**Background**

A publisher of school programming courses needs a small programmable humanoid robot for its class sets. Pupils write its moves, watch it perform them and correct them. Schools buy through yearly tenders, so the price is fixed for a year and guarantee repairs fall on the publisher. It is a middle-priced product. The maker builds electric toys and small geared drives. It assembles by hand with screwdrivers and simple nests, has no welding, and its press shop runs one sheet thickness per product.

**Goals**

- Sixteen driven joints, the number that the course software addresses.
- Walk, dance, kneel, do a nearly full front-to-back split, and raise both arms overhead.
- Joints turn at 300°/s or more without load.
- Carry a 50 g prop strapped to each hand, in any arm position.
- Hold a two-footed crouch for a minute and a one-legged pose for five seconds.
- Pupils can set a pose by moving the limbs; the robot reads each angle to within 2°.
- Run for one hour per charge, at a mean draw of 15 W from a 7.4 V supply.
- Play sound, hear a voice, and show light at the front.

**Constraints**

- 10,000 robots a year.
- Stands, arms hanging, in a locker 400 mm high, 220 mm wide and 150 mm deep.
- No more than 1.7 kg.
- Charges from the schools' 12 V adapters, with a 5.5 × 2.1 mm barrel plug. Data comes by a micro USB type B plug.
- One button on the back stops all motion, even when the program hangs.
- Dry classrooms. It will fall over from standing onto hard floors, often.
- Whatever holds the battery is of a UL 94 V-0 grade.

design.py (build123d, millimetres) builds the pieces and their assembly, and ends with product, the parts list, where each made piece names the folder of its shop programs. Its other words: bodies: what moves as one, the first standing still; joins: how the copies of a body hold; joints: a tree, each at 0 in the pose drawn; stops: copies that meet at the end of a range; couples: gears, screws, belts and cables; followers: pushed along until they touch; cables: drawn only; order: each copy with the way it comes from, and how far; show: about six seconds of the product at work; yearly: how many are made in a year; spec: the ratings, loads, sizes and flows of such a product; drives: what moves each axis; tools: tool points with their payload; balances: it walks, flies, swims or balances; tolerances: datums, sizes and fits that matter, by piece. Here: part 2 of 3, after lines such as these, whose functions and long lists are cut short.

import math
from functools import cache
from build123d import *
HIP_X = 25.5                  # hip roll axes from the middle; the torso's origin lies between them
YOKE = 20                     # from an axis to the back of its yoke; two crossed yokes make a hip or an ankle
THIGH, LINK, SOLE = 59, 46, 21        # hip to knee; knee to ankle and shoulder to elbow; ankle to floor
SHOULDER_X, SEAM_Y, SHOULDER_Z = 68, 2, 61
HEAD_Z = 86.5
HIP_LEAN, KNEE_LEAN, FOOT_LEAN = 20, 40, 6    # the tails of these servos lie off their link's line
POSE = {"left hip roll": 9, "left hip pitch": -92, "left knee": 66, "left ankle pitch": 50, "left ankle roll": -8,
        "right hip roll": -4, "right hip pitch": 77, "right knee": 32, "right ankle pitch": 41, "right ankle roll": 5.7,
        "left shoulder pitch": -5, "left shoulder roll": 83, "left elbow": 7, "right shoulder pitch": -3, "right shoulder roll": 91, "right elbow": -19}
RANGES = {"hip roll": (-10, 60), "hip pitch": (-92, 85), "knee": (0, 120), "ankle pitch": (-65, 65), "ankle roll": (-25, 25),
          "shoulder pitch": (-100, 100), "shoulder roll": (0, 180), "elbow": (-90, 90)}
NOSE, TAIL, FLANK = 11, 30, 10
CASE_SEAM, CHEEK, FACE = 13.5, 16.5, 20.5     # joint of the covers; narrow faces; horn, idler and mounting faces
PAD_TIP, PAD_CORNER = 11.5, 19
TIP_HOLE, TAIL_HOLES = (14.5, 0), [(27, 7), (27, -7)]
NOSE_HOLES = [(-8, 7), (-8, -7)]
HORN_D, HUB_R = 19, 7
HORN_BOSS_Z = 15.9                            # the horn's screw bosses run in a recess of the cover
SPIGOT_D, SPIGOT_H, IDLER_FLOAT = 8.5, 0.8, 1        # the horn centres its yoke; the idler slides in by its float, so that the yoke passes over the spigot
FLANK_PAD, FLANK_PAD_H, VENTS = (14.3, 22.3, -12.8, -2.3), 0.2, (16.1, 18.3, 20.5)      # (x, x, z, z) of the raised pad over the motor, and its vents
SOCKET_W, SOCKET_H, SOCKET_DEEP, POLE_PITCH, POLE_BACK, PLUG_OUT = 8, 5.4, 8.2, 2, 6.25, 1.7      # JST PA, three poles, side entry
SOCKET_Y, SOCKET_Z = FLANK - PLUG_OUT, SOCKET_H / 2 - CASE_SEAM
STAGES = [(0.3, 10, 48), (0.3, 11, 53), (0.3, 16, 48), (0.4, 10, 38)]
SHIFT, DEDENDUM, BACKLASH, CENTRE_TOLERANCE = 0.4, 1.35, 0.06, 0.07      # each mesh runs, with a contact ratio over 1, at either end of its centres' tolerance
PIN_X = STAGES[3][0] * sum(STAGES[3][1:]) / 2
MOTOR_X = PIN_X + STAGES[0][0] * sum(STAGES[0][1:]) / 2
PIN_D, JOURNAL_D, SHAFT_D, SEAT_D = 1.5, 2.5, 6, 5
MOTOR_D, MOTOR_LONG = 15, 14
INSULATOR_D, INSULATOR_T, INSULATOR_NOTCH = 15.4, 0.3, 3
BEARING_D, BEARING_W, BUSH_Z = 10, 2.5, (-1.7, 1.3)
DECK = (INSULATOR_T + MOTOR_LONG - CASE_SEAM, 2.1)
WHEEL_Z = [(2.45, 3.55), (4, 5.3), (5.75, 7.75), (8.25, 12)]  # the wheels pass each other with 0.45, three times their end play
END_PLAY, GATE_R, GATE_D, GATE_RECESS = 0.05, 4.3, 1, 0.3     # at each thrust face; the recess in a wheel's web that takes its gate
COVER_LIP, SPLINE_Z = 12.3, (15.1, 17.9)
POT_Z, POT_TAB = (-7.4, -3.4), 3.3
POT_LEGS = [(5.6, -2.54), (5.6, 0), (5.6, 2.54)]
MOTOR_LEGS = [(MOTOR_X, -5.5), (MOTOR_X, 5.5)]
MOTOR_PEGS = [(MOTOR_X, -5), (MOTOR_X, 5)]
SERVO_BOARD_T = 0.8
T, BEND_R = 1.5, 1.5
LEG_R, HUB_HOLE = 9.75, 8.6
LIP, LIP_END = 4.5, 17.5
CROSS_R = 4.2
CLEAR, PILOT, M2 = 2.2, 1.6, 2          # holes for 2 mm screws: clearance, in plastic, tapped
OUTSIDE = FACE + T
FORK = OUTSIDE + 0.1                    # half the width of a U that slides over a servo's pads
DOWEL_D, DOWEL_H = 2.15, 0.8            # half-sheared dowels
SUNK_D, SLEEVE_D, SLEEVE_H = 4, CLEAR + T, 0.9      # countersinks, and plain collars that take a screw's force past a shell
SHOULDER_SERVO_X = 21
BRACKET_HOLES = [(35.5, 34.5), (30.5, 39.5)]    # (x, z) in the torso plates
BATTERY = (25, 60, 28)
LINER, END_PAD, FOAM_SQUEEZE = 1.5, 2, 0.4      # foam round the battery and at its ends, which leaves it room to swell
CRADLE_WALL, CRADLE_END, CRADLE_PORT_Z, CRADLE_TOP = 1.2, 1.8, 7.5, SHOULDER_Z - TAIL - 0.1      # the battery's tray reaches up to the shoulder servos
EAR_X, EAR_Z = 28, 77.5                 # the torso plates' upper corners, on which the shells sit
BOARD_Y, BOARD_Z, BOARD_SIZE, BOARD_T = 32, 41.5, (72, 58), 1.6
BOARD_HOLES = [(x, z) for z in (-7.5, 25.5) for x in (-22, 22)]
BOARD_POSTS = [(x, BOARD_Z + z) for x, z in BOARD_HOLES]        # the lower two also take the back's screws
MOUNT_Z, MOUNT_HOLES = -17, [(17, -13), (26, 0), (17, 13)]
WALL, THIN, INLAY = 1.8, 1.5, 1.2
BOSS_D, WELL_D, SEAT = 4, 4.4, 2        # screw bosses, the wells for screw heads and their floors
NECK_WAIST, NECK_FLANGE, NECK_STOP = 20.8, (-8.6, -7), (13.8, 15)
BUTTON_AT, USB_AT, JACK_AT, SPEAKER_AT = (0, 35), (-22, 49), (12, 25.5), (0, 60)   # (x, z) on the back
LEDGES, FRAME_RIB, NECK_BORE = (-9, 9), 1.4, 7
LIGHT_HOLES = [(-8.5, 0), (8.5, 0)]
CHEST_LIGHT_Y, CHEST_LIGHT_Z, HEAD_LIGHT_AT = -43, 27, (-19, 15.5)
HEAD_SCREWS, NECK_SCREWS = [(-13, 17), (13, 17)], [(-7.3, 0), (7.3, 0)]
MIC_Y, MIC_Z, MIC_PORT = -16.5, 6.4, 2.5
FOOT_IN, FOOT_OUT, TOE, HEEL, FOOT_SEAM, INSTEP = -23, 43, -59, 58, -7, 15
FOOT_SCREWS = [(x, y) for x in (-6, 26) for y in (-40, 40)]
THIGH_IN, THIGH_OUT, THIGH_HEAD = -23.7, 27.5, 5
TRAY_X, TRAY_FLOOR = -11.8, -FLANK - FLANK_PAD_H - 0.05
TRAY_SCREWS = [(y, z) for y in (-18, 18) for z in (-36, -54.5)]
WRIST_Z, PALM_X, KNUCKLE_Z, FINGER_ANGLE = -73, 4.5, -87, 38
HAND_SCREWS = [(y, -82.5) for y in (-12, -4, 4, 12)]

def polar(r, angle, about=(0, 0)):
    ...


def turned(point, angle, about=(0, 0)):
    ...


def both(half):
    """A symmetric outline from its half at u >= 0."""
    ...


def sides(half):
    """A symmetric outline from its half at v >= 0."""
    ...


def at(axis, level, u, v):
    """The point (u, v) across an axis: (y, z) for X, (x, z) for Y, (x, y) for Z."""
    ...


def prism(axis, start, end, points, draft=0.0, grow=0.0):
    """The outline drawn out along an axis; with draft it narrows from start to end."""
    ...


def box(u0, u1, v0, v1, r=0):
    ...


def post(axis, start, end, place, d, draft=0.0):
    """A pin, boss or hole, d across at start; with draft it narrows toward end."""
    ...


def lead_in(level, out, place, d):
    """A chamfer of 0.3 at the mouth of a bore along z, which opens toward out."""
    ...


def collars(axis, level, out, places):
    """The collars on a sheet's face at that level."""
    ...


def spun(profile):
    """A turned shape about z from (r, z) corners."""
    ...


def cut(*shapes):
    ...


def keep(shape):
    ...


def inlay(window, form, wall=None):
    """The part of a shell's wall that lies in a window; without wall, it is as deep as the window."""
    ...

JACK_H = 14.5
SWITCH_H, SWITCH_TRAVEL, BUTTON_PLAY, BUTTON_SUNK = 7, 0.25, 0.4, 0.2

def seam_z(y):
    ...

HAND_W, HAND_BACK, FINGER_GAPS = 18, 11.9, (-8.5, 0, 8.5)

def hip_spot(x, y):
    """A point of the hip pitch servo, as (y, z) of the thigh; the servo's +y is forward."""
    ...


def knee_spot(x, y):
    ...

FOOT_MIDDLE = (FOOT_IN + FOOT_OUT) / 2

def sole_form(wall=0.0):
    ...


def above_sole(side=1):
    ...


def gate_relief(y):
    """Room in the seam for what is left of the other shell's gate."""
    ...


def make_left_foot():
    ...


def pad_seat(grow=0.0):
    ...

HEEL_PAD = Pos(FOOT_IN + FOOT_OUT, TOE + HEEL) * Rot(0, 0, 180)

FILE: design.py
def sole_wells(wall=0.0):
    """The wells for the screws of the foot shell and of the foot mount; with wall, what stands round them."""
    seats = [(FOOT_SCREWS, FOOT_SEAM, SEAT), (MOUNT_HOLES, MOUNT_Z, T)]
    return [post("Z", top - floor * (1 - wall), -40, p, WELL_D + 2.8 * wall, -1) for places, top, floor in seats for p in places]


def make_left_sole():
    with BuildPart() as room:
        add(sole_form(2 * INLAY))
        cut(*sole_wells(1))
    with BuildPart() as sole:
        add(sole_form())
        cut(room.part)
        keep(above_sole(-1))
        cut(*[seat - sole_form(INLAY) for seat in (pad_seat(), HEEL_PAD * pad_seat())])
        cut(*sole_wells(), gate_relief(TOE))
        cut(*[post("Z", -25, 0, p, CLEAR) for p in (*FOOT_SCREWS, *MOUNT_HOLES)])
    return sole.part


def make_sole_pad():
    return inlay(pad_seat(-0.05), sole_form, INLAY)


def make_right_foot():
    return mirror(make_left_foot(), Plane.YZ)


def make_right_sole():
    return mirror(make_left_sole(), Plane.YZ)


# ================================================================ stamped frame, aluminium 5052
HUB_HOLES = [polar(HUB_R, a) for a in (0, 180, 90, 270)]
CROSS_TAPPED, CROSS_CLEAR = [(0, -CROSS_R), (0, CROSS_R)], [(-CROSS_R, 0), (CROSS_R, 0)]
CROSS_DOWEL, CROSS_HOLE = (5.5, -5.5), (-5.5, 5.5)      # each yoke's dowel enters the other's hole
SHOULDER_HOLES = [polar(HUB_R, a) for a in (45, 135, 225, 315)]
RELIEF_Y = 7.5


def channel(tip, back, half):
    """The section of a U: its legs reach to tip, the outside of its web lies at back, its outside width is 2 x half."""
    way = math.copysign(T, back - tip)
    return [(tip, half), (back, half, BEND_R + T), (back, -half, BEND_R + T), (tip, -half), (tip, T - half), (back - way, T - half, BEND_R), (back - way, half - T, BEND_R), (tip, half - T)]


def yoke_body():
    """A U over horn and idler, with its legs along +x and two stiffening lips."""
    with BuildPart() as yoke:
        add(prism("Y", -LEG_R, LEG_R, channel(-LEG_R - 1, YOKE, OUTSIDE)))
        keep(prism("Z", -30, 30, sides([(-LEG_R, LEG_R, LEG_R), (YOKE + 1, LEG_R)])))
        lips = prism("Z", -LIP_END, LIP_END, channel(YOKE - LIP, YOKE, LEG_R + T)) & prism("Y", -20, 20, box(YOKE - LIP, YOKE + 5, -LIP_END, LIP_END, 1))
        cut(*[prism("X", 14, 25, box(s * RELIEF_Y, s * 15, T + BEND_R - OUTSIDE, OUTSIDE - T - BEND_R)) for s in (-1, 1)])
        add(lips)
        cut(post("Z", -30, 30, (0, 0), HUB_HOLE), *[post("Z", -30, 30, p, CLEAR) for p in HUB_HOLES])
    return yoke.part


def make_yoke():
    with BuildPart() as yoke:
        add([yoke_body(), *collars("X", YOKE - T, -1, CROSS_TAPPED), post("X", YOKE, YOKE + DOWEL_H, CROSS_DOWEL, DOWEL_D)])
        cut(*[post("X", 15, 25, p, M2) for p in CROSS_TAPPED], *[post("X", 15, 25, p, CLEAR) for p in (*CROSS_CLEAR, CROSS_HOLE)])
        cut(post("X", 15, YOKE - T + DOWEL_H, CROSS_DOWEL, DOWEL_D))
    return yoke.part


LEAD_NOTCH = (2, 1.3)


def make_shoulder_yoke():
    with BuildPart() as yoke:
        add(yoke_body())
        cut(post("X", 15, 25, (0, 0), HUB_HOLE), *[post("X", 15, 25, p, CLEAR) for p in SHOULDER_HOLES])
        cut(prism("Y", -20, 20, box(10, YOKE - LIP + LEAD_NOTCH[1], -LEAD_NOTCH[0], LEAD_NOTCH[0], 1.2)))      # the lead passes the lips here
    return yoke.part


LINK_PLAN = sides([(-LEG_R, LEG_R, LEG_R), (LINK - PAD_CORNER, LEG_R, 1.5), (LINK - PAD_TIP + 0.7, 0, 2.5)])
CASE_HOLES = [TIP_HOLE, *TAIL_HOLES]
LINK_HOLES = [*HUB_HOLES, *[(LINK - x, y) for x, y in CASE_HOLES]]


def make_link_plate():
    with BuildPart() as plate:
        add(prism("Z", 0, T, LINK_PLAN))
        cut(post("Z", -1, 3, (0, 0), HUB_HOLE), *[post("Z", -1, 3, p, CLEAR) for p in LINK_HOLES])
    return plate.part


def knee_in_hip(x, y):
    """A point of the knee servo, in the hip pitch servo's x (down the thigh) and y (forward)."""
    u, v = turned(knee_spot(x, y), 90 + HIP_LEAN)
    return u, -v


THIGH_WEB, THIGH_WEB_X = 11.8, (31, 41)
THIGH_SLEEVES, THIGH_SUNK = [TAIL_HOLES[0], *[knee_in_hip(*p) for p in TAIL_HOLES]], TAIL_HOLES[1]
THIGH_BEND = THIGH_WEB - T - BEND_R
THIGH_PLAN = [(THIGH_WEB_X[0], THIGH_BEND), (THIGH_WEB_X[0] - 1.5, THIGH_BEND), (THIGH_WEB_X[0] - 1.5, 10, 0.7), (23, 10, 1.5), (23, -10.3, 1.5), (31, -10.3, 2), (*knee_in_hip(22.5, -9.5), 2),
              (*knee_in_hip(22.5, 10), 1.5), (*knee_in_hip(30, 10), 1.5), (THIGH_WEB_X[1] + 1.5, THIGH_BEND), (THIGH_WEB_X[1], THIGH_BEND)]


def make_thigh_bracket():
    """Joins the hip pitch servo to the knee servo; its web shows in the thigh's scoop. All eight screws bear on its metal."""
    with BuildPart() as bracket:
        add(prism("X", *THIGH_WEB_X, channel(THIGH_BEND - 2, THIGH_WEB, FORK)))
        add([prism("Z", s * (FORK - T), s * FORK, THIGH_PLAN[1:-1]) for s in (-1, 1)])
        add([post("Z", s * FORK, s * (FORK + SLEEVE_H), p, SLEEVE_D) for s in (-1, 1) for p in THIGH_SLEEVES])
        cut(*[post("Z", -30, 30, p, CLEAR) for p in (*THIGH_SLEEVES, THIGH_SUNK)])
        cut(*[post("Z", s * FORK, s * (FORK - 1.2), THIGH_SUNK, SUNK_D, 45) for s in (-1, 1)])
    return bracket.part


BAY_X, BAY_Z = HIP_X - FLANK - 0.4, CRADLE_TOP + 1.1
TORSO_PLAN = both([(BAY_X, BAY_Z, 1), (BAY_X, PAD_CORNER + 0.6, 1.5), (HIP_X, PAD_TIP - 0.7, 2.5), (HIP_X + 10.5, PAD_CORNER + 0.6, 2), (HIP_X + 10.5, 28, 2),
                   (39.5, 31, 2), (39.5, 43.5, 2), (EAR_X, 47, 3), (EAR_X, EAR_Z, 1), (16, EAR_Z, 1), (13, 72.5, 2)])
TORSO_CLEAR = [p for s in (-1, 1) for p in (*[(s * HIP_X + y, x) for x, y in CASE_HOLES], *[(s * x, z) for x, z in BRACKET_HOLES])]
TORSO_WINDOW = box(-15, 15, 41, 65, 3)


def make_torso_plate():
    """Front and rear plate are alike; the battery's tray lies in the notch."""
    with BuildPart() as plate:
        add([prism("Z", 0, T, TORSO_PLAN), *collars("Z", T, 1, BOARD_POSTS)])
        cut(prism("Z", -1, 3, TORSO_WINDOW), *[post("Z", -1, 3, p, CLEAR) for p in TORSO_CLEAR], *[post("Z", -1, 3, p, M2) for p in BOARD_POSTS])
    return plate.part


BRACKET_X, BRACKET_TIP, BRACKET_Z, TONGUE = SHOULDER_SERVO_X + OUTSIDE, 27, (30.6, 43), 6.5
BRACKET_CASE_HOLES = [(SEAM_Y + y, SHOULDER_Z - x) for x, y in CASE_HOLES]


def make_left_shoulder_bracket():
    with BuildPart() as bracket:
        add(prism("Z", *BRACKET_Z, channel(BRACKET_TIP, BRACKET_X, FACE)))
        keep(prism("Y", -30, 30, box(BRACKET_TIP, 60, *BRACKET_Z, 1.5)))
        add(prism("X", BRACKET_X - T, BRACKET_X, box(SEAM_Y - TONGUE, SEAM_Y + TONGUE, 38, SHOULDER_Z - 11, 1.5)))
        add([c for s in (-1, 1) for c in collars("Y", s * (FACE - T), -s, BRACKET_HOLES)])
        cut(*[post("X", 35, 50, p, CLEAR) for p in BRACKET_CASE_HOLES], *[post("Y", -30, 30, p, M2) for p in BRACKET_HOLES])
    return bracket.part


def make_right_shoulder_bracket():
    return mirror(make_left_shoulder_bracket(), Plane.YZ)


MOUNT_X = (12.5, 31)
MOUNT_CASE_HOLES = [turned(p, -FOOT_LEAN) for p in CASE_HOLES]
MOUNT_PLAN = [(MOUNT_X[0], MOUNT_Z - 1), (MOUNT_X[0], -9, 2), (11.2, -1, 2.5), (*turned((PAD_CORNER, LEG_R), -FOOT_LEAN), 1.5), (MOUNT_X[1], 6.6, 1.5), (MOUNT_X[1], MOUNT_Z - 1)]


def make_foot_mount():
    """Holds the ankle roll servo on the sole."""
    with BuildPart() as mount:
        add(prism("X", 10, 32, [(p[1], p[0], *p[2:]) for p in channel(12, MOUNT_Z, FORK)]))
        keep(prism("Y", -30, 30, MOUNT_PLAN))
        add(collars("Z", MOUNT_Z + T, 1, MOUNT_HOLES))
        cut(*[post("Y", -30, 30, p, CLEAR) for p in MOUNT_CASE_HOLES], *[post("Z", -20, -14, p, M2) for p in MOUNT_HOLES])
    return mount.part


PALM_W, PALM_Z, FINGER_LENGTH = 15.8, -66, 13
PALM_HOLES = [*[(p, CLEAR) for p in HAND_SCREWS], ((0, WRIST_Z), M2), ((-6, WRIST_Z + 3), 2.1), ((12, -75), CLEAR), ((-12, -75), CLEAR)]
FINGER_SLOTS = [(y - 1.2, y + 1.2) for y in FINGER_GAPS]


def make_hand_plate():
    knuckle = (PALM_X + T, KNUCKLE_Z - 1.2)
    tip = polar(FINGER_LENGTH, -90 - FINGER_ANGLE, knuckle)
    inner = (PALM_X, knuckle[1] + T * math.tan(math.radians(FINGER_ANGLE / 2)))
    with BuildPart() as plate:
        add(prism("Y", -PALM_W, PALM_W, [(PALM_X, PALM_Z), (PALM_X + T, PALM_Z), (*knuckle, BEND_R + T), tip, polar(T, 180 - FINGER_ANGLE, tip), (*inner, BEND_R)]))
        add(collars("X", PALM_X + T, 1, [(0, WRIST_Z)]))
        cut(*[post("X", 0, 10, p, d) for p, d in PALM_HOLES])
        slope = Plane((knuckle[0], 0, knuckle[1]), x_dir=(0, 1, 0), z_dir=(-math.cos(math.radians(FINGER_ANGLE)), 0, math.sin(math.radians(FINGER_ANGLE))))
        cut(*[slope * prism("Z", -1, 3, box(a, b, 4, 30, 1.15)) for a, b in FINGER_SLOTS])
    return plate.part


# ================================================================ servo
SERVO_PLAN = sides([(-NOSE, 7.8, 1), (-8.8, FLANK, 1), (TAIL, FLANK, 1.2)])
PAD_PLAN = sides([(PAD_TIP - 0.7, 0, 2.5), (PAD_CORNER + 0.3, FLANK, 1), (TAIL, FLANK, 1.2)])
ROOM_PLAN = sides([(-9.5, 2.5, 3), (-4.05, 8.75, 3), (20.6, 8.75, 3), (26.4, 3, 3)])
POCKET_PLAN = sides([(17.2, 5.3, 1), (21.5, 6.6, 1.5), (25, 2.6, 1.5)])
SPLIT_Z = sum(DECK) / 2
CASE_DRAFT = 0.55
CASE_TAPER = CASE_SEAM * math.tan(math.radians(CASE_DRAFT))
PEG_AT, PIN_FLOOR, SECOND_HUB = (28.2, 0), 0.6, 3.8
LONG_SCREW, LONG_SCREW_SEAT = 1.6, -15.5
BOARD_FEET = [(16.3, -7.7), (16.3, 7.7), (-7.5, 0)]


def socket_windows():
    return [prism("Z", -CASE_SEAM - 1, -CASE_SEAM + SOCKET_H + 0.2, box(-SOCKET_W / 2, SOCKET_W / 2, s * 6, s * 40), 3, 0.5) for s in (-1, 1)]


def flank_vents(s):
    """Three slanted slots by the motor's brushes."""
    return [prism("Y", s * 8, s * 12, [(x - 0.8, -12, 0.3), (x + 0.3, -12, 0.3), (x + 0.8, -9.6, 0.3), (x - 0.3, -9.6, 0.3)]) for x in VENTS]


def make_servo_case():
    with BuildPart() as case:
        add([prism("Z", SPLIT_Z, s * CASE_SEAM, SERVO_PLAN, CASE_DRAFT) for s in (-1, 1)])
        add([prism("Y", s * (FLANK - 0.3), s * (FLANK + FLANK_PAD_H), box(*FLANK_PAD, 1.8), 20) for s in (-1, 1)])
        cut(*[prism("Z", s * CASE_SEAM, z, ROOM_PLAN, CASE_DRAFT) for s, z in zip((-1, 1), DECK)])
        add([post("Z", DECK[0], POT_Z[1], (0, 0), 8, 1), prism("Z", DECK[0], -0.5, box(PIN_X - 2, PIN_X + 1.1, -2, 2, 0.8))])
        add(post("Z", DECK[1], WHEEL_Z[0][0] - END_PLAY, (PIN_X, 0), 3.6))      # the first gear's thrust face
        add([post("Z", DECK[0], DECK[0] - 0.9, p, 1.48, 8) for p in MOTOR_PEGS])      # they clock the motor
        for s in (-1, 1):      # two ribs clock the potentiometer by its tab
            rib, tip = box(4.6, 5.8, s * (POT_TAB + 0.05), s * 9.2), POT_Z[0] + 0.5
            add([prism("Z", tip, DECK[0] + 0.1, rib, -CASE_DRAFT), prism("Z", tip, tip - 0.5, rib, 35)])
        cut(*socket_windows(), *flank_vents(-1), *flank_vents(1))
        cut(post("Z", -4, BUSH_Z[1], (0, 0), SEAT_D - 0.04), post("Z", 0, 3, (0, 0), SECOND_HUB + 0.2))      # the bush stops under a ring that holds the second gear until the journal is in
        cut(post("Z", -3, 3, (MOTOR_X, 0), SEAT_D - 0.04), post("Z", PIN_FLOOR, 3, (PIN_X, 0), PIN_D - 0.015))
        cut(*[post("Z", SPLIT_Z, s * 14, p, d, -CASE_DRAFT) for s in (-1, 1) for holes, d in ((NOSE_HOLES, LONG_SCREW + 0.05), (TAIL_HOLES, PILOT - 0.2)) for p in holes])
        cut(lead_in(DECK[1], 1, (0, 0), SECOND_HUB + 0.2), lead_in(POT_Z[1], -1, (0, 0), SEAT_D), lead_in(DECK[0], -1, (MOTOR_X, 0), SEAT_D), lead_in(WHEEL_Z[0][0] - END_PLAY, 1, (PIN_X, 0), PIN_D))
        cut(post("Z", -14, -11.5, PEG_AT, 1.3))
    return case.part


def cover_body(s):
    """A cover with its raised mounting pad, on the side s of the case; the pad's chamfer leads it into a bracket."""
    with BuildPart() as cover:
        add(prism("Z", s * CASE_SEAM, s * CHEEK, SERVO_PLAN, CASE_DRAFT, -CASE_TAPER))
        add(prism("Z", s * (CHEEK - 1), s * FACE, PAD_PLAN, CASE_DRAFT, -CASE_TAPER - 0.1))
        chamfer(cover.faces().sort_by(Axis.Z)[-(s > 0)].edges(), 0.4)
        cut(*[post("Z", s * 13, s * 21, p, CLEAR) for p in TAIL_HOLES], post("Z", s * 21, s * 15, TIP_HOLE, PILOT))
    return cover.part


def make_gear_cover():
    with BuildPart() as cover:
        add(cover_body(1))
        add(prism("Z", CASE_SEAM, COVER_LIP, ROOM_PLAN, 3, -0.03))
        cut(prism("Z", 12, FACE - 1.5, POCKET_PLAN, 1))
        cut(post("Z", 12, COVER_LIP + BEARING_W, (0, 0), BEARING_D - 0.04), post("Z", 12, 17, (0, 0), 8.8), post("Z", 12, PIN_FLOOR + 14.1, (PIN_X, 0), PIN_D + 0.02))
        cut(post("Z", CHEEK + 0.1, HORN_BOSS_Z - 0.3, (0, 0), 18.4, 3))
        cut(lead_in(COVER_LIP, -1, (0, 0), BEARING_D), lead_in(COVER_LIP, -1, (PIN_X, 0), PIN_D))
        cut(*[post("Z", 13, 17, p, 0.8 * LONG_SCREW) for p in NOSE_HOLES])
    return cover.part


STUB_D, STUB_END = 5, IDLER_FLOAT - FACE


def make_back_cover():
    with BuildPart() as cover:
        add(cover_body(-1))
        add([post("Z", -CHEEK, STUB_END, (0, 0), STUB_D), post("Z", -CASE_SEAM, -12, PEG_AT, 1.18, 2)])
        cut(prism("Z", -13, -15.3, ROOM_PLAN, 1), prism("Z", -13, 1.5 - FACE, POCKET_PLAN, 1))
        add([post("Z", -15.4, -CASE_SEAM - SERVO_BOARD_T, p, 1.5, 2) for p in BOARD_FEET])      # they keep board, motor and potentiometer in their seats
        cut(*[post("Z", -FACE, 1.2 - FACE, p, SUNK_D, 45) for p in TAIL_HOLES])      # for the shoulder pitch servos, which stand back to back
        cut(post("Z", -20, -13, (0, 0), PILOT), *[h for p in NOSE_HOLES for h in (post("Z", -13, -17, p, LONG_SCREW + 0.2), post("Z", LONG_SCREW_SEAT, -17, p, 3.1))])
    return cover.part


def gear_outline(module, teeth, shift, z):
    """Involute teeth of 20 degrees with round roots, the first on +x; the backlash comes off the wheels."""
    pitch, alpha = module * teeth / 2, math.radians(20)
    base, root, tip = pitch * math.cos(alpha), pitch + module * (shift - DEDENDUM), pitch + module * (shift + 1)
    def half(r):
        a = math.acos(min(base / r, 1))
        return math.degrees((module * (math.pi / 2 + 2 * shift * math.tan(alpha)) - BACKLASH * (shift < 0)) / (2 * pitch) + math.tan(alpha) - alpha - math.tan(a) + a)
    foot = root + 0.25 * module
    start = base if base - foot > 0.05 else foot
    radii, edges = (start, (start + tip) / 2, tip), []
    for k in range(teeth):
        spot = lambda r, side, k=k: Vector(*polar(r, 360 * k / teeth + side * half(r)), z)
        edges += [Edge.make_line(spot(foot, -1), spot(start, -1))] if start > foot else []
        edges += [Edge.make_three_point_arc(*(spot(r, -1) for r in radii)), Edge.make_line(spot(tip, -1), spot(tip, 1)), Edge.make_three_point_arc(*(spot(r, 1) for r in radii[::-1]))]
        edges += [Edge.make_line(spot(start, 1), spot(foot, 1))] if start > foot else []
        edges += [Edge.make_three_point_arc(spot(foot, 1), spot(root, 0, k + 0.5), spot(foot, -1, k + 1))]
    return Wire(edges)


def toothed(stage, pinion, low, high):
    module, teeth = STAGES[stage][0], STAGES[stage][1 if pinion else 2]
    return Solid.extrude(Face(gear_outline(module, teeth, SHIFT if pinion else -SHIFT, low)), (0, 0, high - low))


def cluster(stage, top, bore, hub=None):
    """The wheel of one stage with the pinion of the next. A recess round the wheel's web takes what is left of the gate; beside a hub that is drilled away."""
    low, high = WHEEL_Z[stage]
    with BuildPart() as gear:
        add([toothed(stage, False, low, high), toothed(stage + 1, True, high, top)])
        cut(spun([(GATE_R - 1.4, low), (GATE_R - 1.1, low + GATE_RECESS), (GATE_R + 1.1, low + GATE_RECESS), (GATE_R + 1.4, low)]))
        if hub:
            add(post("Z", low, BUSH_Z[1] + END_PLAY, (0, 0), hub))
            cut(Pos(GATE_R, 0, low + GATE_RECESS) * spun([(0, 0), (GATE_D / 2, 0), (0, GATE_D * 0.3)]))
        else:
            add(post("Z", low, low + GATE_RECESS, (GATE_R, 0), GATE_D))
        cut(post("Z", 0, 14, (0, 0), bore), lead_in(top, 1, (0, 0), bore) if hub else lead_in(low, -1, (0, 0), bore))
    return gear.part


def make_first_gear():
    return cluster(0, WHEEL_Z[2][0] - END_PLAY, PIN_D + 0.04)


def make_second_gear():
    return cluster(1, WHEEL_Z[3][0] - 2 * END_PLAY, JOURNAL_D + 0.02, SECOND_HUB)


def make_third_gear():
    return cluster(2, COVER_LIP - END_PLAY, PIN_D + 0.04)


def spline(low, high, grow=0.0):
    """Twelve serrations, 5.9 across."""
    return prism("Z", low, high, [polar(r + grow, 30 * k + a) for k in range(12) for r, a in ((2.5, -12), (2.95, -4), (2.95, 4), (2.5, 12))])


JOURNAL_R, SEAT_R, SHAFT_END = JOURNAL_D / 2 - 0.01, SHAFT_D / 2 + 0.004, POT_Z[0] + 1
POT_FLAT, JOURNAL_FILLET = 0.7, 0.35
OUTPUT_HOLE = (12.5, 11)      # where its thread ends, and its drilled hole
HORN_SEAT = 18.9              # where the horn's screw bears


def pot_flat():
    """The flat that turns the potentiometer, with its lead-in."""
    return prism("Y", -2, 2, [(POT_FLAT - 0.4, SHAFT_END - 0.1), (POT_FLAT, SHAFT_END + 0.5), (POT_FLAT, POT_Z[1] + 0.5), (2, POT_Z[1] + 0.5), (2, SHAFT_END - 0.1)])


def make_output_gear():
    low = WHEEL_Z[3][0]
    with BuildPart() as gear:
        add(toothed(3, False, *WHEEL_Z[3]))
        add(spun([(0, SHAFT_END), (JOURNAL_R - 0.3, SHAFT_END), (JOURNAL_R, SHAFT_END + 0.3), (JOURNAL_R, low, JOURNAL_FILLET), (3.5, low), (3.5, COVER_LIP),
                  (SEAT_R, COVER_LIP), (SEAT_R, SPLINE_Z[0] - 0.3), (SEAT_R - 0.3, SPLINE_Z[0]), (0, SPLINE_Z[0])]))
        add(spline(SPLINE_Z[0] - 0.4, SPLINE_Z[1] - 0.1))
        cut(pot_flat(), post("Z", 18, OUTPUT_HOLE[0], (0, 0), M2), post("Z", 18, OUTPUT_HOLE[1], (0, 0), PILOT))
    return gear.part


def spigot(face):
    """The corners of a spigot for a hub hole, from its bore out to the face that it stands on."""
    return [(2.3, face + SPIGOT_H), (SPIGOT_D / 2 - 0.3, face + SPIGOT_H), (SPIGOT_D / 2, face + SPIGOT_H - 0.3), (SPIGOT_D / 2, face)]


def spline_socket():
    return spline(14, SPLINE_Z[1] - 0.1, 0.01), lead_in(SPLINE_Z[0], -1, (0, 0), 5.9)


def horn(screwed, pegged=()):
    r = HORN_D / 2
    with BuildPart() as disc:
        add(spun([(1.1, HORN_SEAT), (2.2, HORN_SEAT), *spigot(FACE), (r - 0.4, FACE), (r - 0.05, FACE - 0.35), (r, CHEEK + 0.4), (4.2, CHEEK + 0.4), (4.15, SPLINE_Z[0]), (1.1, SPLINE_Z[0])]))
        add([post("Z", CHEEK + 0.5, HORN_BOSS_Z, p, 3.8, 2) for p in screwed])
        for x, y in pegged:      # flatted, so that they leave the centring to the spigot
            add(post("Z", FACE, FACE + SPIGOT_H, (x, y), CLEAR, 4) & prism("Z", FACE, OUTSIDE, box(x - 2, x + 2, y - 0.9, y + 0.9)))
        cut(*spline_socket(), *[post("Z", 15, 21, p, PILOT) for p in screwed])
    return disc.part


def make_link_horn():
    return horn(HUB_HOLES)


def make_yoke_horn():
    """A yoke has but two screws, so two pegs in its other holes carry the torque."""
    return horn(HUB_HOLES[:2], HUB_HOLES[2:])


def make_idler():
    r, bore, inner = HORN_D / 2, STUB_D / 2 + 0.1, -CHEEK - 0.1 - IDLER_FLOAT
    with BuildPart() as idler:
        add(spun([(bore, STUB_END + 0.2), (3.8, STUB_END + 0.2), (3.85, -FACE), (r - 0.4, -FACE), (r - 0.05, 0.35 - FACE), (r, inner), (bore + 0.3, inner), (bore, inner - 0.3)]))
        cut(*[post("Z", -15, -21, p, PILOT) for p in HUB_HOLES])
    return idler.part


HUB_FACE, HUB_FLANGE = SHOULDER_X - YOKE - SHOULDER_SERVO_X, 2.5


def make_shoulder_hub():
    """Steel, as it carries the whole arm from one side: it sits on the spline and takes the shoulder yoke through the armhole."""
    r, under = HORN_D / 2, HUB_FACE - HUB_FLANGE
    with BuildPart() as hub:
        add(spun([(1.1, HORN_SEAT), (2.2, HORN_SEAT), *spigot(HUB_FACE), (r, HUB_FACE), (r, under), (4.3, under, 0.8), (4.15, SPLINE_Z[0]), (1.1, SPLINE_Z[0])]))
        cut(*spline_socket(), *[post("Z", under - 1, HUB_FACE + 1, p, M2) for p in HUB_HOLES])
    return hub.part


INSULATOR_NOTCHES = [box(-INSULATOR_NOTCH / 2, INSULATOR_NOTCH / 2, y * 0.85, y * 1.7, INSULATOR_NOTCH / 2 - 0.1) for _, y in MOTOR_LEGS]


def make_motor_insulator():
    """Self-adhesive, it keeps the motor's can off the board's copper; its notches pass the motor's legs and their plastic bushes."""
    with BuildPart() as disc:
        add(post("Z", 0, INSULATOR_T, (0, 0), INSULATOR_D))
        cut(*[prism("Z", -1, 1, notch) for notch in INSULATOR_NOTCHES])
    return disc.part


# ================================================================ boards, bare
SERVO_BOARD_PLAN = sides([(-9.2, 2.4, 2), (-3.9, 8.5, 2), (20.4, 8.5, 2), (26.1, 2.9, 2)])
POLES = [-POLE_PITCH, 0, POLE_PITCH]      # ground, supply and bus along x of every socket, whose mouth looks along +y; the servo's stand under its board
SERVO_SOCKET_LEGS = [[(-k * x, k * (SOCKET_Y - POLE_BACK)) for x in POLES] for k in (-1, 1)]
BUS_SOCKETS = {"ankle pitch": -4.5, "knee": 4.5, "shoulder pitch": 13.5, "shoulder roll": 22.5}      # up each side edge of the main board; each feeds two servos
BUS_SOCKET_LEGS = [[(s * (BOARD_SIZE[0] / 2 - POLE_BACK), v - s * x) for x in POLES] for s in (-1, 1) for v in BUS_SOCKETS.values()]
HEADERS = {"thermistor": (10.5, -10), "speaker": (-23.5, 12.6), "chest light": (22, 17), "head": (-17, 18.5)}     # on the main board
HEADER_POLES, MATED = {"thermistor": 2, "speaker": 2, "chest light": 2, "head": 5}, 8
XT30_AT, XT30_PINS, XT30_TABS = (9, -21), [(2.5, 0), (-2.5, 0)], [(5.5, 10), (-5.5, 10)]      # the battery's socket; on the board its mouth looks along +x
JACK_LEGS = [(0, 0), (0, -4.6), (3.4, 2)]      # pin, sleeve and switch of the charge socket
LIGHT_BOARD, LIGHT_PADS = box(-11.5, 11.5, -3, 7, 2), [(-1.25, -1), (1.25, -1)]


def row(count, pitch=POLE_PITCH, about=(0, 0)):
    return [(about[0] + pitch * (k - (count - 1) / 2), about[1]) for k in range(count)]


def make_servo_board():
    with BuildPart() as board:
        add(prism("Z", 0, SERVO_BOARD_T, SERVO_BOARD_PLAN))
        cut(*[post("Z", -1, 2, p, 1) for p in (*POT_LEGS, *MOTOR_LEGS)], *[post("Z", -1, 2, p, 0.8) for legs in SERVO_SOCKET_LEGS for p in legs])
    return board.part


def make_main_board():
    with BuildPart() as board:
        add(prism("Z", 0, BOARD_T, box(-BOARD_SIZE[0] / 2, BOARD_SIZE[0] / 2, -BOARD_SIZE[1] / 2, BOARD_SIZE[1] / 2, 2)))
        cut(*[post("Z", -1, 3, p, CLEAR) for p in BOARD_HOLES], *[post("Z", -1, 3, p, 0.8) for legs in BUS_SOCKET_LEGS for p in legs])
        cut(*[post("Z", -1, 3, p, 0.75) for name, count in HEADER_POLES.items() for p in row(count, about=HEADERS[name])])
        cut(*[post("Z", -1, 3, (XT30_AT[0] + y, XT30_AT[1] - x), d) for places, d in ((XT30_PINS, 1.9), (XT30_TABS, 1)) for x, y in places])
        cut(*[post("Z", -1, 3, (x - JACK_AT[0], y + JACK_AT[1] - BOARD_Z), 1.8) for x, y in JACK_LEGS])
    return board.part


def make_light_board():
    with BuildPart() as board:
        add(prism("Z", 0, BOARD_T, LIGHT_BOARD))
        cut(*[post("Z", -1, 3, p, CLEAR) for p in LIGHT_HOLES], *[post("Z", -1, 3, p, 0.8) for p in LIGHT_PADS])
    return board.part


# ================================================================ bought parts
def screw_shape(d, length, head, high, sunk=False):
    """A cross-recessed screw; its origin is where it bears, or the top of a countersunk head."""
    r, top = d / 2, 0 if sunk else high
    crown = [(r, r - head / 2), (head / 2, 0)] if sunk else [(r, 0), (head / 2, 0), (head / 2, high * 0.5), (head * 0.33, high)]
    with BuildPart() as screw:
        add(spun([(0, -length), (r - 0.25, -length), (r, 0.25 - length), *crown, (0, top)]))
        cut(*[prism(axis, -0.22, 0.22, both([(0.2, top - 0.9), (d * 0.55, top + 0.1)])) for axis in "XY"])
    return screw.part


def make_tapping_screw(length):
    return screw_shape(2, length, 3.8, 1.5)


def make_machine_screw(length):
    return screw_shape(M2, length, 4, 1.6)


def make_sunk_screw():
    return screw_shape(2, 14, 3.8, 0.9, True)


def make_thigh_screw():
    return screw_shape(2, 14, THIGH_HEAD, 0.8)


def make_case_screw():
    return screw_shape(LONG_SCREW, 32, 2.8, 1.1)


def make_idler_screw():
    return screw_shape(2, 4, 7, 1.3)

STANDOFF_FLOOR = 3.5


def make_standoff():
    with BuildPart() as standoff:
        add([prism("Z", 0, BOARD_Y - OUTSIDE, [polar(2.3, 60 * k) for k in range(6)]), post("Z", 0, -3, (0, 0), M2)])
        cut(post("Z", BOARD_Y - OUTSIDE, STANDOFF_FLOOR, (0, 0), M2))
    return standoff.part


def make_motor():
    with BuildPart() as motor:
        r, end = MOTOR_D / 2, DECK[0] - MOTOR_LONG
        add(spun([(0, end), (r, end), (r, DECK[0], 0.6), (SEAT_D / 2, DECK[0]), (SEAT_D / 2, DECK[1]), (0.55, DECK[1]), (0.55, -11), (0, -11)]))
        add([post("Z", -13, -14.9, (0, y), 0.8) for _, y in MOTOR_LEGS])
        cut(*[post("Z", DECK[0], DECK[0] - 1.2, (0, y), 1.5) for _, y in MOTOR_PEGS])
    return motor.part


def make_motor_shaft():
    with BuildPart() as shaft:
        add([post("Z", -10.9, 3, (0, 0), 1.05), toothed(0, True, WHEEL_Z[0][0] - 0.25, WHEEL_Z[0][1] + 0.3)])
    return shaft.part


def make_potentiometer():
    low, high = POT_Z
    with BuildPart() as pot:
        add(spun([(1.9, low + 0.6), (0, low + 0.6), (0, low), (5, low), (5, high), (SEAT_D / 2, high), (SEAT_D / 2, high + 1.5), (1.9, high + 1.5)]))
        add(prism("Z", low, low + 1.5, box(3, 6.3, -POT_TAB, POT_TAB)))
        add([post("Z", low + 1, -14.9, p, 0.8) for p in POT_LEGS])
    return pot.part


def make_wiper():
    """It comes set to mid travel, and the output gear goes in with its flat that way."""
    low, high = POT_Z[0] + 0.65, POT_Z[1] + 0.4
    with BuildPart() as wiper:
        add(post("Z", low, high, (0, 0), 3.72))
        cut(post("Z", low + 0.15, 0, (0, 0), JOURNAL_D + 0.02) - prism("Z", low, 1, box(POT_FLAT + 0.01, 2, -2, 2)), lead_in(high, 1, (0, 0), JOURNAL_D))
    return wiper.part


def ring(inside, outside, high):
    return spun(box(inside / 2, outside / 2, 0, high))


def make_outer_ring():
    return ring(8.05, BEARING_D, BEARING_W)


def make_inner_ring():
    return ring(SHAFT_D, 7.95, BEARING_W)


def make_bush():
    return ring(JOURNAL_D, SEAT_D, BUSH_Z[1] - BUSH_Z[0])


def make_gear_pin():
    return spun([(0, 0), (0.6, 0), (PIN_D / 2, 0.15), (PIN_D / 2, 13.85), (0.6, 14), (0, 14)])


PLUG_SECTION = box(-3, 3, 0.7, SOCKET_H - 0.7)


def make_servo_socket():
    """JST PA, three poles, side entry: its mouth looks along +y, and the slot for its latch keys the plug."""
    with BuildPart() as socket:
        add(prism("Z", 0, SOCKET_H, box(-SOCKET_W / 2, SOCKET_W / 2, -SOCKET_DEEP, 0)))
        cut(prism("Y", 1, -4.6, PLUG_SECTION), prism("Y", 1, -3, box(-1, 1, 4, 6)))
        add([post("Y", -4.7, -1, (x, SOCKET_H / 2), 0.5) for x in POLES] + [post("Z", 0, -1.7, (x, -POLE_BACK), 0.6) for x in POLES])
    return socket.part


def make_servo_plug():
    with BuildPart() as plug:
        add([prism("Y", 0, -4.5, PLUG_SECTION, grow=0.01), prism("Y", 0, PLUG_OUT, box(-3.9, 3.9, 0.15, SOCKET_H - 0.15)), prism("Y", 0, -2.8, box(-0.9, 0.9, 4, SOCKET_H - 0.15))])
        cut(*[post("Y", -5, 2, (x, SOCKET_H / 2), 0.6) for x in POLES])
    return plug.part


def header_plan(count, wall=0.0):
    half = (count - 1) * POLE_PITCH / 2 + 1.95 - wall
    return box(-half, half, wall - 2.8, 1.7 - wall)


def make_header(count):
    """JST PH, top entry: a slot keys the plug."""
    with BuildPart() as socket:
        add(prism("Z", 0, 6, header_plan(count)))
        cut(prism("Z", 1.5, 7, header_plan(count, 0.6)), prism("Z", 3, 7, box(-0.6, 0.6, -3, -2)))
        add([post("Z", -2.8, 5, p, 0.5) for p in row(count)])
    return socket.part


def make_header_plug(count):
    with BuildPart() as plug:
        add([prism("Z", 1.6, 6, header_plan(count, 0.59)), prism("Z", 6, MATED, header_plan(count, 0.05)), prism("Z", 3.2, 6, box(-0.5, 0.5, -2.75, -2))])
        cut(*[post("Z", 1, 9, p, 0.6) for p in row(count)])
    return plug.part


XT30_H, XT30_MOUTH, XT30_END = 5.2, 13.1, 19.5
XT30_NOSE = [(-4.3, 0.6), (3.1, 0.6), (4.3, 1.8), (4.3, 3.4), (3.1, 4.6), (-4.3, 4.6)]      # two chamfers key it


def make_battery_socket():
    """AMASS XT30PW-M: its mouth looks along +y."""
    with BuildPart() as socket:
        add(prism("Y", 2, XT30_MOUTH, box(-4.95, 4.95, 0, XT30_H)))
        cut(prism("Y", 6, 14, XT30_NOSE))
        for x, y in XT30_PINS:
            add([post("Y", -0.9, 11.5, (x, XT30_H / 2), 2), post("Z", -2.8, XT30_H / 2, (x, y), 1.7)])
        for x, y in XT30_TABS:
            add([post("Z", -2.5, 0.5, (x, y), 0.8), prism("Z", 0, 1, box(x * 0.85, x * 1.1, y - 1, y + 1))])
    return socket.part


def make_battery_plug():
    with BuildPart() as plug:
        add([prism("Y", 6.2, XT30_MOUTH, XT30_NOSE, grow=0.01), prism("Y", XT30_MOUTH, XT30_END, box(-5.1, 5.1, 0.05, XT30_H))])
        cut(*[post("Y", 0, 20, (x, XT30_H / 2), 1.98) for x, _ in XT30_PINS])
    return plug.part


def make_battery():
    return prism("Y", -BATTERY[1] / 2, BATTERY[1] / 2, box(-BATTERY[0] / 2, BATTERY[0] / 2, -BATTERY[2] / 2, BATTERY[2] / 2, 2))


def make_battery_pad():
    return prism("Z", 0, END_PAD, box(-11, 11, -10, 10, 1))


def make_battery_liner():
    """Wrapped once round the battery."""
    plan = box(-BATTERY[0] / 2, BATTERY[0] / 2, -BATTERY[2] / 2, BATTERY[2] / 2, 2)
    with BuildPart() as liner:
        add(prism("Y", -26, 26, plan, grow=LINER))
        cut(prism("Y", -27, 27, plan))
    return liner.part


def make_grommet():
    bore, seat, lip = 2, NECK_BORE / 2, NECK_BORE / 2 + 1.25
    return spun([(bore, -2.2), (seat + 0.3, -2.2), (lip, -1.2), (seat, -1.2), (seat, 2.6), (lip, 2.6), (lip, 3.8, 0.5), (bore, 3.8, 0.5)])


def make_speaker():
    return spun([(0, -5), (6.75, -5), (6.75, -3.2), (11, -3.2), (14, -0.6), (14, 0), (12, 0), (6, -1.6), (0, -1)])


def make_microphone():
    return post("Z", 0, 2.7, (0, 0), 6)


def make_charge_socket():
    """For a barrel plug 5.5 x 2.1."""
    with BuildPart() as socket:
        add([prism("Z", 0, JACK_H, box(-4.5, 4.5, -6, 5, 0.5)), *[post("Z", -2.8, 0, p, 1.5) for p in JACK_LEGS]])
        cut(spun(box(1, 3.1, JACK_H - 9.5, JACK_H + 1)), post("Z", JACK_H - 1, JACK_H + 1, (0, 0), 3))
    return socket.part


USB_H = 6.5


def make_data_socket():
    """Micro USB type B, upright: its mouth stands in the back's opening, and two slanted corners key the plug."""
    with BuildPart() as socket:
        add(prism("Z", 0, USB_H, box(-3.75, 3.75, -1.4, 1.4, 0.5)))
        cut(prism("Z", 1, USB_H + 1, both([(3.5, 0.95), (3.5, -0.1), (2.7, -0.95)])))
        add(prism("Z", 0.9, USB_H - 0.8, box(-1.9, 1.9, 0, 0.6)))
    return socket.part


def make_switch():
    with BuildPart() as switch:
        add(prism("Z", 0, 3.6, box(-3, 3, -3, 3)))
        cut(post("Z", 2 - SWITCH_TRAVEL, 4, (0, 0), 3.6), post("Z", 2 - SWITCH_TRAVEL, 3, (0, 0), 4.7))
    return switch.part


def make_switch_plunger():
    return spun([(0, 2), (2.3, 2), (2.3, 3), (1.75, 3), (1.75, SWITCH_H), (0, SWITCH_H)])


def make_neck_ring():
    """O-ring 21 x 1.5."""
    return Solid.make_torus(11.25, 0.75)


SIDES = (("left", 1), ("right", -1))
X, Y, Z = Vector(1, 0, 0), Vector(0, 1, 0), Vector(0, 0, 1)
CHAIN = [("hip roll", "torso", "hip"), ("hip pitch", "hip", "thigh"), ("knee", "thigh", "shin"), ("ankle pitch", "shin", "ankle"), ("ankle roll", "ankle", "foot"),
         ("shoulder pitch", "torso", "shoulder"), ("shoulder roll", "shoulder", "upper arm"), ("elbow", "upper arm", "forearm")]
MAKE_ROOM = {"left hip roll": {"after": {"right hip roll": 20, "left hip pitch": 15}}, "right knee": {"after": {"right hip pitch": -100, "right ankle pitch": -70}}}      # in the split, these two have their whole range only once the others have moved


def link(side, name):
    return name if name == "torso" else f"{side} {name}"


def frames(pose):
    """Where each link lies, with the left sole flat on the floor."""
    f = {"torso": Location(), "head": Pos(0, SEAM_Y, HEAD_Z) * Rot(0, 0, pose.get("neck", 0))}
    for side, s in SIDES:
        steps = [(s * HIP_X, 0, 0), (0, 0, -2 * YOKE), (0, 0, -THIGH), (0, 0, -LINK), (0, 0, -2 * YOKE), (s * SHOULDER_X, SEAM_Y, SHOULDER_Z), (0, 0, 0), (0, 0, -LINK)]
        for (joint, parent, child), step in zip(CHAIN, steps):
            angle = pose[f"{side} {joint}"]
            f[link(side, child)] = f[link(side, parent)] * Pos(*step) * (Rot(angle, 0, 0) if "pitch" in joint or joint == "knee" else Rot(0, -s * angle, 0))
    floor = Pos(HIP_X, -100, SOLE) * f["left foot"].inverse()
    return {name: floor * place for name, place in f.items()}


F = frames(POSE)
PLACES, BODIES, JOINS, JOINTS, COUPLES, DRIVES, GROUPS, CABLES, PORTS, IDLERS = {}, {name: [] for name in F}, [], [], [], [], [], [], {}, {}


def spot(frame, *point):
    return [round(v, 4) for v in (frame * Pos(*point)).position]


def way(frame, direction):
    return [round(v, 6) for v in (frame * Pos(*direction)).position - frame.position]


def seat(frame, origin, z, x=None):
    return frame * Plane(origin, x_dir=x, z_dir=z).location


def put(piece, body, place):
    """Places one copy, and gives its name."""
    PLACES.setdefault(piece, []).append(place)
    BODIES.setdefault(body, []).append(name := f"{piece}-{len(PLACES[piece])}")
    return name


def step(copies, frame=None, direction=Z, travel=25):
    copies = [copies] if isinstance(copies, str) else copies
    return {"put": copies, "from": way(frame, direction), "travel": travel} if frame else {"put": copies}


def group(name, steps):
    GROUPS.append({"group": name, "steps": steps})
    return "@" + name


def screws(piece, body, frame, axis, level, places, s=1):
    """Screws whose heads bear at that level and look along s x axis, as one step."""
    out = at(axis, s, 0, 0)
    return step([put(piece, body, seat(frame, at(axis, level, *p[:2]), out)) for p in places], frame, out, 35)


def hinge(name, on, moves, frame, axis, **more):
    JOINTS.append({"name": name, "type": "hinge", "on": on, "moves": moves, "at": spot(frame, 0, 0, 0), "axis": way(frame, axis), **more})


def plug(body, mouth, socket):
    # a plug is crimped to its lead, and goes in last, once the rest of the servo or the main board is built
    JOINS.append([name := put("Servo plug", body, mouth), socket, "press"])      # its contacts and a latch hold it, and it comes out by hand
    return step(name, mouth, Y, 8)


HUBS, ROLLED = {"shoulder pitch": "Shoulder hub", "knee": "Link horn", "elbow": "Link horn"}, ("hip roll", "ankle roll")      # the rolled joints have their two screws across the yoke


def servo(side, joint, case, origin, tail, horn, leg, only=None):
    """One servo on the link that carries its case. leg: where the other link leaves the horn, in that link's frame; only: the flank of its lead, if it has but one."""
    name, s = f"{side} {joint}", dict(SIDES)[side]
    parent, child = next((link(side, a), link(side, b)) for j, a, b in CHAIN if j == joint)
    axis = X if "pitch" in joint or joint == "knee" else Y * -s
    hinge(name, parent, child, F[child], axis, range=[limit - POSE[name] for limit in RANGES[joint]], **MAKE_ROOM.get(name, {}))
    case = link(side, case)
    driven = child if case == parent else parent
    here = seat(F[case], origin, horn, tail)
    local = Vector(way(here.inverse(), way(F[driven], leg)))
    angle = math.degrees(math.atan2(local.Y, local.X))
    out = here * Rot(0, 0, angle)
    shell, motor, pot, outer = put("Servo case", case, here), put("Servo motor", case, here * Pos(MOTOR_X, 0, 0)), put("Potentiometer", case, here), put("Bearing outer ring", case, here * Pos(0, 0, COVER_LIP))
    output, inner = put("Output gear", driven, out), put("Bearing inner ring", driven, out * Pos(0, 0, COVER_LIP))
    gears, before, drive, centre = [], output, name, 0
    sense = round(Vector(way(F[child], axis)).dot(Vector(way(here, Z)))) * (1 if driven == child else -1)
    for (piece, x), (_, pinion, wheel) in zip((("Third gear", PIN_X), ("Second gear", 0), ("First gear", PIN_X), ("Motor shaft", MOTOR_X)), STAGES[::-1]):
        toward, body = 0 if x > centre else 180, f"{name} {piece.lower()}"
        angle = toward + 180 + 180 / pinion - (angle - toward) * wheel / pinion
        gears.insert(0, put(piece, body, here * Pos(x, 0, 0) * Rot(0, 0, angle % 360)))
        hinge(body, case, body, here * Pos(x, 0, 0), Z)
        COUPLES.append({"follows": body, "drive": drive, "ratio": -sense * wheel / pinion, "between": [gears[0], before]})
        before, drive, centre, sense = gears[0], body, x, 1
    DRIVES.append({"joint": name, "by": [motor, gears[0]], "rated": 0.42, "peak": 1.27, "speed": 330})      # it stalls at peak, and bears a third of that for long
    board = put("Servo board", case, here * Pos(0, 0, -CASE_SEAM) * Rot(180, 0, 0))
    mouths = [here * Pos(0, k * SOCKET_Y, -CASE_SEAM) * Rot(0, 0, 90 - 90 * k) for k in (-1, 1)]
    sockets = [put("Servo socket", case, mouth) for mouth in mouths]
    bush, pin, cover = put("Journal bush", case, here * Pos(0, 0, BUSH_Z[0])), put("Gear pin", case, here * Pos(PIN_X, 0, PIN_FLOOR)), put("Gear cover", case, here)
    JOINS.extend([*[[copy, shell, "press"] for copy in (bush, pin, motor, pot)], [outer, cover, "press"], [inner, output, "press"], *[[copy, board, "solder"] for copy in (motor, pot, *sockets)]])
    # the seats in the moulded case and cover are push fits: shoulders, the board and the back cover's feet keep all five parts in
    hub = put(HUBS.get(joint, "Yoke horn"), driven, out * Rot(0, 0, 90 * (joint in ROLLED)))
    JOINS.append([insulator := put("Motor insulator", case, here * Pos(MOTOR_X, 0, -CASE_SEAM)), motor, "glue"])
    steps = [step(shell), step(pin, here), step(bush, here, -Z), step([pot, put("Potentiometer wiper", driven, out)], here, -Z), step([motor, gears[0]], here, -Z),
             step(insulator, here, -Z), step(group(f"{name} board", [step(board), *[step(socket, here) for socket in sockets]]), here, -Z),
             *[step(copy, here) for copy in (*gears[1:], output)], step([outer, inner], here), step(cover, here), step(put("Back cover", case, here), here, -Z),
             screws("Case screw", case, here, "Z", LONG_SCREW_SEAT, NOSE_HOLES, -1), step(hub, here), screws("Horn screw", driven, out, "Z", HORN_SEAT, [(0, 0)])]
    if joint == "shoulder pitch":      # no bracket lies on its back cover
        steps.append(screws("Sunk screw", case, here, "Z", 0.1 - FACE, TAIL_HOLES, -1))
    else:
        IDLERS[name] = put("Idler", driven, out), screws("Idler screw", case, here, "Z", STUB_END, [(0, 0)], -1)
        steps.append(step(IDLERS[name][0], here, -Z))
    for mouth, socket in zip(mouths, sockets):
        facing = Vector(way(F[case].inverse() * mouth, Y))
        if only is None or facing.dot(only) > 0:
            steps.append(plug(case, mouth, socket))
            PORTS.setdefault(name, []).append((facing, case, mouth))
    return group(f"{name} servo", steps), here, out


def case_screws(body, here, faces=(-1, 1), level=OUTSIDE):
    return [screws(piece, body, here, "Z", s * level, holes, s) for s in faces for piece, holes in (("Mount screw", TAIL_HOLES), ("Short screw", [TIP_HOLE]))]


def hub_screws(name, body, out, holes):
    """The idler carries no torque, and its thinner hub takes shorter screws; its own screw goes in through the hub hole."""
    return [*[screws(piece, body, out, "Z", s * OUTSIDE, holes, s) for piece, s in (("Short screw", 1), ("Idler hub screw", -1))], IDLERS[name][1]]


def fork(moved, name, body, out):
    """With the idler pushed in, a yoke passes over the horn's spigot and then drops on it."""
    holes = HUB_HOLES[2:] if name.endswith(ROLLED) else HUB_HOLES[:2]
    path = [way(out, Z * (SPIGOT_H + IDLER_FLOAT) / 2), way(out, X * 40)]
    return [{"put": [moved], "path": path, "aside": {IDLERS[name][0]: way(out, Z * IDLER_FLOAT)}}, *hub_screws(name, body, out, holes)]


def cap(piece, body, out, s, on):
    place = out * Rot(90 - 90 * s, 0, 0)
    JOINS.append([name := put(piece, body, place), on, "snap"])
    return step(name, place)


def cross(body, first, second):
    """Two yokes back to back, with a dowel and two screws from each side."""
    second = min((second, second * Rot(180, 0, 0)), key=lambda place: math.dist(spot(place, YOKE, *CROSS_HOLE), spot(first, YOKE, *CROSS_DOWEL)))
    yokes = [put("Yoke", body, place) for place in (first, second)]
    return group(body, [step(yokes[0]), step(yokes[1], first, X), *[screws("Frame screw", body, place, "X", YOKE - T, CROSS_CLEAR, -1) for place in (first, second)]]), yokes


def link_plates(name, body, out):
    places = [out * Rot(90 - 90 * s, 0, 0) * Pos(0, 0, FACE) for s in (-1, 1)]
    plates = [put("Link plate", body, place) for place in places]
    return [step(plate, place) for plate, place in zip(plates, places)] + hub_screws(name, body, out, HUB_HOLES), plates


def leg(side, s, roll_out):
    hip, thigh, shin, ankle, foot = (link(side, n) for n in ("hip", "thigh", "shin", "ankle", "foot"))
    Side, inward, t, f = side.capitalize(), X * -s, F[thigh], F[foot]
    pitch, pitch_at, pitch_out = servo(side, "hip pitch", "thigh", (0, 0, 0), (0, *hip_spot(1, 0)), inward, Z, Y)
    knee, knee_at, knee_out = servo(side, "knee", "thigh", (0, 0, -THIGH), (0, *polar(1, 90 + KNEE_LEAN)), inward, -Z)
    lower, lower_at, lower_out = servo(side, "ankle pitch", "shin", (0, 0, -LINK), Z, inward, -Z)
    roll, roll_at, foot_out = servo(side, "ankle roll", "foot", (0, 0, 0), at("Y", 0, *polar(1, 90 - s * (90 + FOOT_LEAN))), -Y, Z, -Z)
    front, rear, light = (put(f"{Side} thigh {part}", thigh, t) for part in ("front", "rear", "strip"))
    bracket = put("Thigh bracket", thigh, b := seat(t, (0, 0, 0), -X, (0, *hip_spot(1, 0))))
    JOINS.extend([[light, front, "glue"], [front, bracket, "snap"], [rear, bracket, "snap"], [rear, front, "snap"]])
    plates, (outer_plate, _) = link_plates(f"{side} knee", shin, knee_out)
    ankle_cross, ankle_yokes = cross(ankle, lower_out, foot_out)
    hip_cross, hip_yokes = cross(hip, pitch_out, roll_out)
    sole = put(f"{Side} sole", foot, f)
    pads = [f * Pos(FOOT_MIDDLE * (s - 1), 0, 0) * place for place in (Location(), HEEL_PAD)]
    pad_names = [put("Sole pad", foot, place) for place in pads]
    JOINS.extend([name, sole, "glue"] for name in pad_names)
    shoe = group(f"{side} shoe", [step(sole), step(pad_names, f, -Z), step(put(f"{Side} foot", foot, f), f), screws("Shell screw", foot, f, "Z", FOOT_SEAM - 2, [(s * x, y) for x, y in FOOT_SCREWS], -1)])
    mounted = group(f"{side} foot drive", [step(put("Foot mount", foot, f * Rot(0, 0, 90 - 90 * s))), step(roll, f, Z, 40), *case_screws(foot, roll_at, level=FORK),
                                           *fork(ankle_cross, f"{side} ankle roll", ankle, foot_out)])
    shod = [step(shoe, f, -Z, 45), screws("Frame screw", foot, f, "Z", MOUNT_Z - T, [(s * x, y) for x, y in MOUNT_HOLES], -1)]
    return shod, group(f"{side} leg", [
        step(bracket), step(pitch, pitch_at, -X, 40), step(knee, knee_at, -X, 40), *[screws("Sunk screw", thigh, b, "Z", k * (FORK - 0.1), [THIGH_SUNK], k) for k in (-1, 1)],
        screws("Thigh screw", thigh, b, "Z", -s * (FORK + SLEEVE_H), THIGH_SLEEVES, -s), step(group(f"{side} thigh front", [step(front), step(light, t, -Y)]), t, -Y, 40), step(rear, t, Y, 40),
        screws("Thigh screw", thigh, b, "Z", s * (FORK + SLEEVE_H), THIGH_SLEEVES, s), *plates, step(lower, lower_at, -X, 40), *case_screws(shin, lower_at),
        *fork(mounted, f"{side} ankle pitch", ankle, lower_out), *fork(hip_cross, f"{side} hip pitch", hip, pitch_out),
        cap("Yoke cap", hip, pitch_out, -1, hip_yokes[0]), cap("Shin cap", shin, knee_out, -1, outer_plate), cap("Yoke cap", ankle, lower_out, -1, ankle_yokes[0])])


def arm(side, s):
    """The arm from the shoulder roll servo on; the right one is the left one turned round."""
    upper, fore = link(side, "upper arm"), link(side, "forearm")
    u, f = (F[name] * Rot(0, 0, 90 - 90 * s) for name in (upper, fore))
    roll, roll_at, roll_out = servo(side, "shoulder roll", "upper arm", (0, 0, 0), -Z, -Y, X * -s)
    elbow, elbow_at, elbow_out = servo(side, "elbow", "forearm", (0, 0, 0), -Z, -Y, Z, X * -s)
    plates, plate_names = link_plates(f"{side} elbow", upper, elbow_out)
    shell, light, cover = put("Forearm shell", fore, f), put("Forearm strip", fore, f), put("Elbow cover", upper, u)
    JOINS.extend([[light, shell, "glue"], *[[cover, plate, "snap"] for plate in plate_names]])
    hand = group(f"{side} hand", [step(put("Hand", fore, f)), step(put("Hand plate", fore, f), f, -X), screws("Short screw", fore, f, "X", PALM_X, HAND_SCREWS, -1)])
    return group(f"{side} arm", [
        step(elbow), *plates, step(roll, roll_at, -X, 40), *case_screws(upper, roll_at), step(cover, u, X, 40),
        step(put("Forearm tray", fore, f), f, -X, 30), *[screws("Sunk screw", fore, f, "Y", k * (OUTSIDE + 0.05), [(y, -x) for x, y in TAIL_HOLES], k) for k in (-1, 1)],
        step(hand, f, X), screws("Panel screw", fore, f, "X", PALM_X - 3, [(0, WRIST_Z)], -1),
        step(group(f"{side} forearm shell", [step(shell), step(light, f, X)]), f, X, 45), screws("Shell screw", fore, f, "X", TRAY_X, TRAY_SCREWS, -1)]), roll_out


def head():
    h = F["head"]
    jaw, chin, crown, visor, light, foil = (put(piece, "head", h) for piece in ("Jaw shell", "Chin insert", "Crown shell", "Visor", "Head light guide", "Touch foil"))
    mic, board = put("Microphone", "head", seat(h, (0, MIC_Y, MIC_Z + 2.7), -Z)), h * Pos(0, *HEAD_LIGHT_AT) * Rot(0, 0, 180)
    JOINS.extend([[chin, jaw, "glue"], [mic, jaw, "glue"], [visor, crown, "glue"], [light, crown, "glue"], [foil, crown, "glue"]])
    return group("head", [
        step(put("Neck", "head", h)), step(put("Neck ring", "head", h * Pos(0, 0, NECK_FLANGE[1] + 0.6)), h), step(group("jaw", [step(jaw), step(chin, h, -Z), step(mic, h)]), h),
        screws("Shell screw", "head", h, "Z", 2.6, NECK_SCREWS), step(put("Neck grommet", "head", h), h), step(put("Light board", "head", board), h), screws("Short screw", "head", board, "Z", BOARD_T, LIGHT_HOLES),
        step(group("crown", [step(crown), step(visor, h), step(light, h, -Y), step(foil, h, -Y, 10)]), h, Z, 40), *[screws("Shell screw", "head", h, "Z", seam_z(p[1]) - 4, [p], -1) for p in HEAD_SCREWS]])
